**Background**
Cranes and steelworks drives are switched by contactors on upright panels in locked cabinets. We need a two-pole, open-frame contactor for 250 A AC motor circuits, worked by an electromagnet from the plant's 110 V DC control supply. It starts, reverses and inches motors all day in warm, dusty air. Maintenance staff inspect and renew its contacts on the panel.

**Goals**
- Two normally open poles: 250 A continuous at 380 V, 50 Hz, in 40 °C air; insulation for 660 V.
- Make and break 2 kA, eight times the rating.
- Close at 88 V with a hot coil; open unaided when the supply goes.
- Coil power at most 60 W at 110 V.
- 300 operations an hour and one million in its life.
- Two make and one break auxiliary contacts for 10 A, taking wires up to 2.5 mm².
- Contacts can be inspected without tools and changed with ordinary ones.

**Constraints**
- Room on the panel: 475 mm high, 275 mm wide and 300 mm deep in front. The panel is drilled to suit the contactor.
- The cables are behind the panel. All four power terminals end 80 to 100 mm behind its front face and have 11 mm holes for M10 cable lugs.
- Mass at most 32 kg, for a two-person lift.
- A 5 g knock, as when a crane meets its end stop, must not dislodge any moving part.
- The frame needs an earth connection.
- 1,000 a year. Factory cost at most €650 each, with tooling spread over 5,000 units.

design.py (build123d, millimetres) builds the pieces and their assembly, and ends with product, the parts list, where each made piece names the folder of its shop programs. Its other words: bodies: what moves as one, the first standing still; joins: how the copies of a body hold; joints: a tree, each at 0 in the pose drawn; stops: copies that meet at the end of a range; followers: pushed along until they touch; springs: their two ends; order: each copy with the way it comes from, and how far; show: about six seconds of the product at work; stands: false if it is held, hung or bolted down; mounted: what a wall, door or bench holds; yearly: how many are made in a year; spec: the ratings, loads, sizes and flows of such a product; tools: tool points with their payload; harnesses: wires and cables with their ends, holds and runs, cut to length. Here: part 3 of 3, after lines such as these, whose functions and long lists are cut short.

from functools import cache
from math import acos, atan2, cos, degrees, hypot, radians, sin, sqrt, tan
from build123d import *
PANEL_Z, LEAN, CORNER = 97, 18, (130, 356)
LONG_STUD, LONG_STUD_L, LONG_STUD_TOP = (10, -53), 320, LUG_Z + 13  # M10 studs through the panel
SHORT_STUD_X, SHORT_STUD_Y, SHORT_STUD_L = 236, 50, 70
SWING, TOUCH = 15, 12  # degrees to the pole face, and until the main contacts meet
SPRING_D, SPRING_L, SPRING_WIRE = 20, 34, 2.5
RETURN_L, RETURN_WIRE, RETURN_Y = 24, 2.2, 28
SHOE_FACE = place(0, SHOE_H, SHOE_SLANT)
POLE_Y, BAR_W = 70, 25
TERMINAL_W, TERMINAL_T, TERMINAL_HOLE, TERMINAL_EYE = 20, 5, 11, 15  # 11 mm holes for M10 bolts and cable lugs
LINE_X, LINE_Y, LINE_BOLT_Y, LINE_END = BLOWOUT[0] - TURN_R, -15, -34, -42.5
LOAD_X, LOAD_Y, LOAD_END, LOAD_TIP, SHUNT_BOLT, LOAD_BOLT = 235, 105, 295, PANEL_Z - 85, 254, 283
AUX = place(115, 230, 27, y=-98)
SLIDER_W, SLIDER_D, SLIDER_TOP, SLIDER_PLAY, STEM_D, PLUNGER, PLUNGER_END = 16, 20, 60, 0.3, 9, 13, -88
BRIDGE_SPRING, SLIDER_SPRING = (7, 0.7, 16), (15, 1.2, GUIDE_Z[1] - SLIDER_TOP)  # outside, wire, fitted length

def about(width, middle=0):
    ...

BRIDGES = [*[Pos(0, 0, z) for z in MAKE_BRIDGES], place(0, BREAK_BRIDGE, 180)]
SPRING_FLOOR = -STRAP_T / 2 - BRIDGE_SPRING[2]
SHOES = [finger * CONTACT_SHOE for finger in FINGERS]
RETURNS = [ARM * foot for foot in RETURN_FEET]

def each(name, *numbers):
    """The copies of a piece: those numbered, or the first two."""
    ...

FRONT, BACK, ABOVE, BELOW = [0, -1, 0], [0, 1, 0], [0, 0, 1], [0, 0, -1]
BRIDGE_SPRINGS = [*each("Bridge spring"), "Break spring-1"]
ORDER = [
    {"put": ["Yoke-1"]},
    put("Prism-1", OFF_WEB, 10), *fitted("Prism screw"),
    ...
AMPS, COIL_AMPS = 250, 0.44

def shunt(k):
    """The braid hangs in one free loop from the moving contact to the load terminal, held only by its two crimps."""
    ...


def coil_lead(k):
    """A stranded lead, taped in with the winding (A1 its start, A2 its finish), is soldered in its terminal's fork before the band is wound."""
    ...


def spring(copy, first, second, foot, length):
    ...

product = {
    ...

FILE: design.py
    "springs": [
        *[spring(f"Contact spring-{k}", f"finger {k}", "armature", SHOES[k - 1] * SHOE_FACE, SPRING_L) for k in (1, 2)],
        *[spring(f"Return spring-{k}", "armature", "frame", RETURNS[k - 1], RETURN_L) for k in (1, 2)],
        spring("Slider spring-1", "slider", "frame", AUX * Pos(0, 0, SLIDER_TOP), SLIDER_SPRING[2]),
        *[spring(BRIDGE_SPRINGS[k - 1], "slider", f"bridge {k}", AUX * bridge * Pos(0, 0, SPRING_FLOOR), BRIDGE_SPRING[2]) for k, bridge in enumerate(BRIDGES, 1)],
    ],
    # The wires to the terminal bars, the eight saddle clamps and the earth bolt are the installer's
    "harnesses": [harness(k) for harness in (coil_lead, shunt) for k in (1, 2)],
    "order": ORDER,
    "show": [{"move": {"close": SWING}, "seconds": 1.2}, {"move": {"close": SWING}, "seconds": 0.8}, {"move": {"close": 0}, "seconds": 1},
             {"move": {"close": SWING}, "seconds": 1.2}, {"move": {"close": SWING}, "seconds": 0.8}, {"move": {"close": 0}, "seconds": 1}],
    "stands": False,  # in service its studs hold it on an upright panel, with +x up
    "mounted": ["Long stud-1", *each("Short stud")],
    "spec": {
        # Volts and amps are the main poles'; the coil takes 110 V DC and the auxiliary contacts 10 A
        "volts": 380, "amps": AMPS, "hz": 50, "ka": 2, "watts_lost": 120, "cooling": "AN", "ip": 0, "size": [425, 245, None], "grams": 29000,
        "mates": [*[[f"Line terminal-{k}", "lug M10", [LINE_X, y + LINE_Y, TERMINAL_EYE], BACK] for k, y in enumerate(about(2 * POLE_Y), 1)],
                  *[[f"Load terminal-{k}", "lug M10", [LOAD_X, y, LOAD_TIP + TERMINAL_EYE], [-1, 0, 0]] for k, y in enumerate(about(2 * LOAD_Y), 1)],
                  *[[f"Short stud-{k}", "stud M10", [SHORT_STUD_X, y, PANEL_Z], BELOW] for k, y in enumerate(about(2 * SHORT_STUD_Y), 1)],
                  ["Stud nut-3", "stud M10", [*LONG_STUD, PANEL_Z], BELOW]],
        "swap": {"pull": [1, 0, 0], "grip": "Chute half front-1", "release": "spring clips", "live": False, "tools": False},  # out of its clips, then lifted off
    },
}
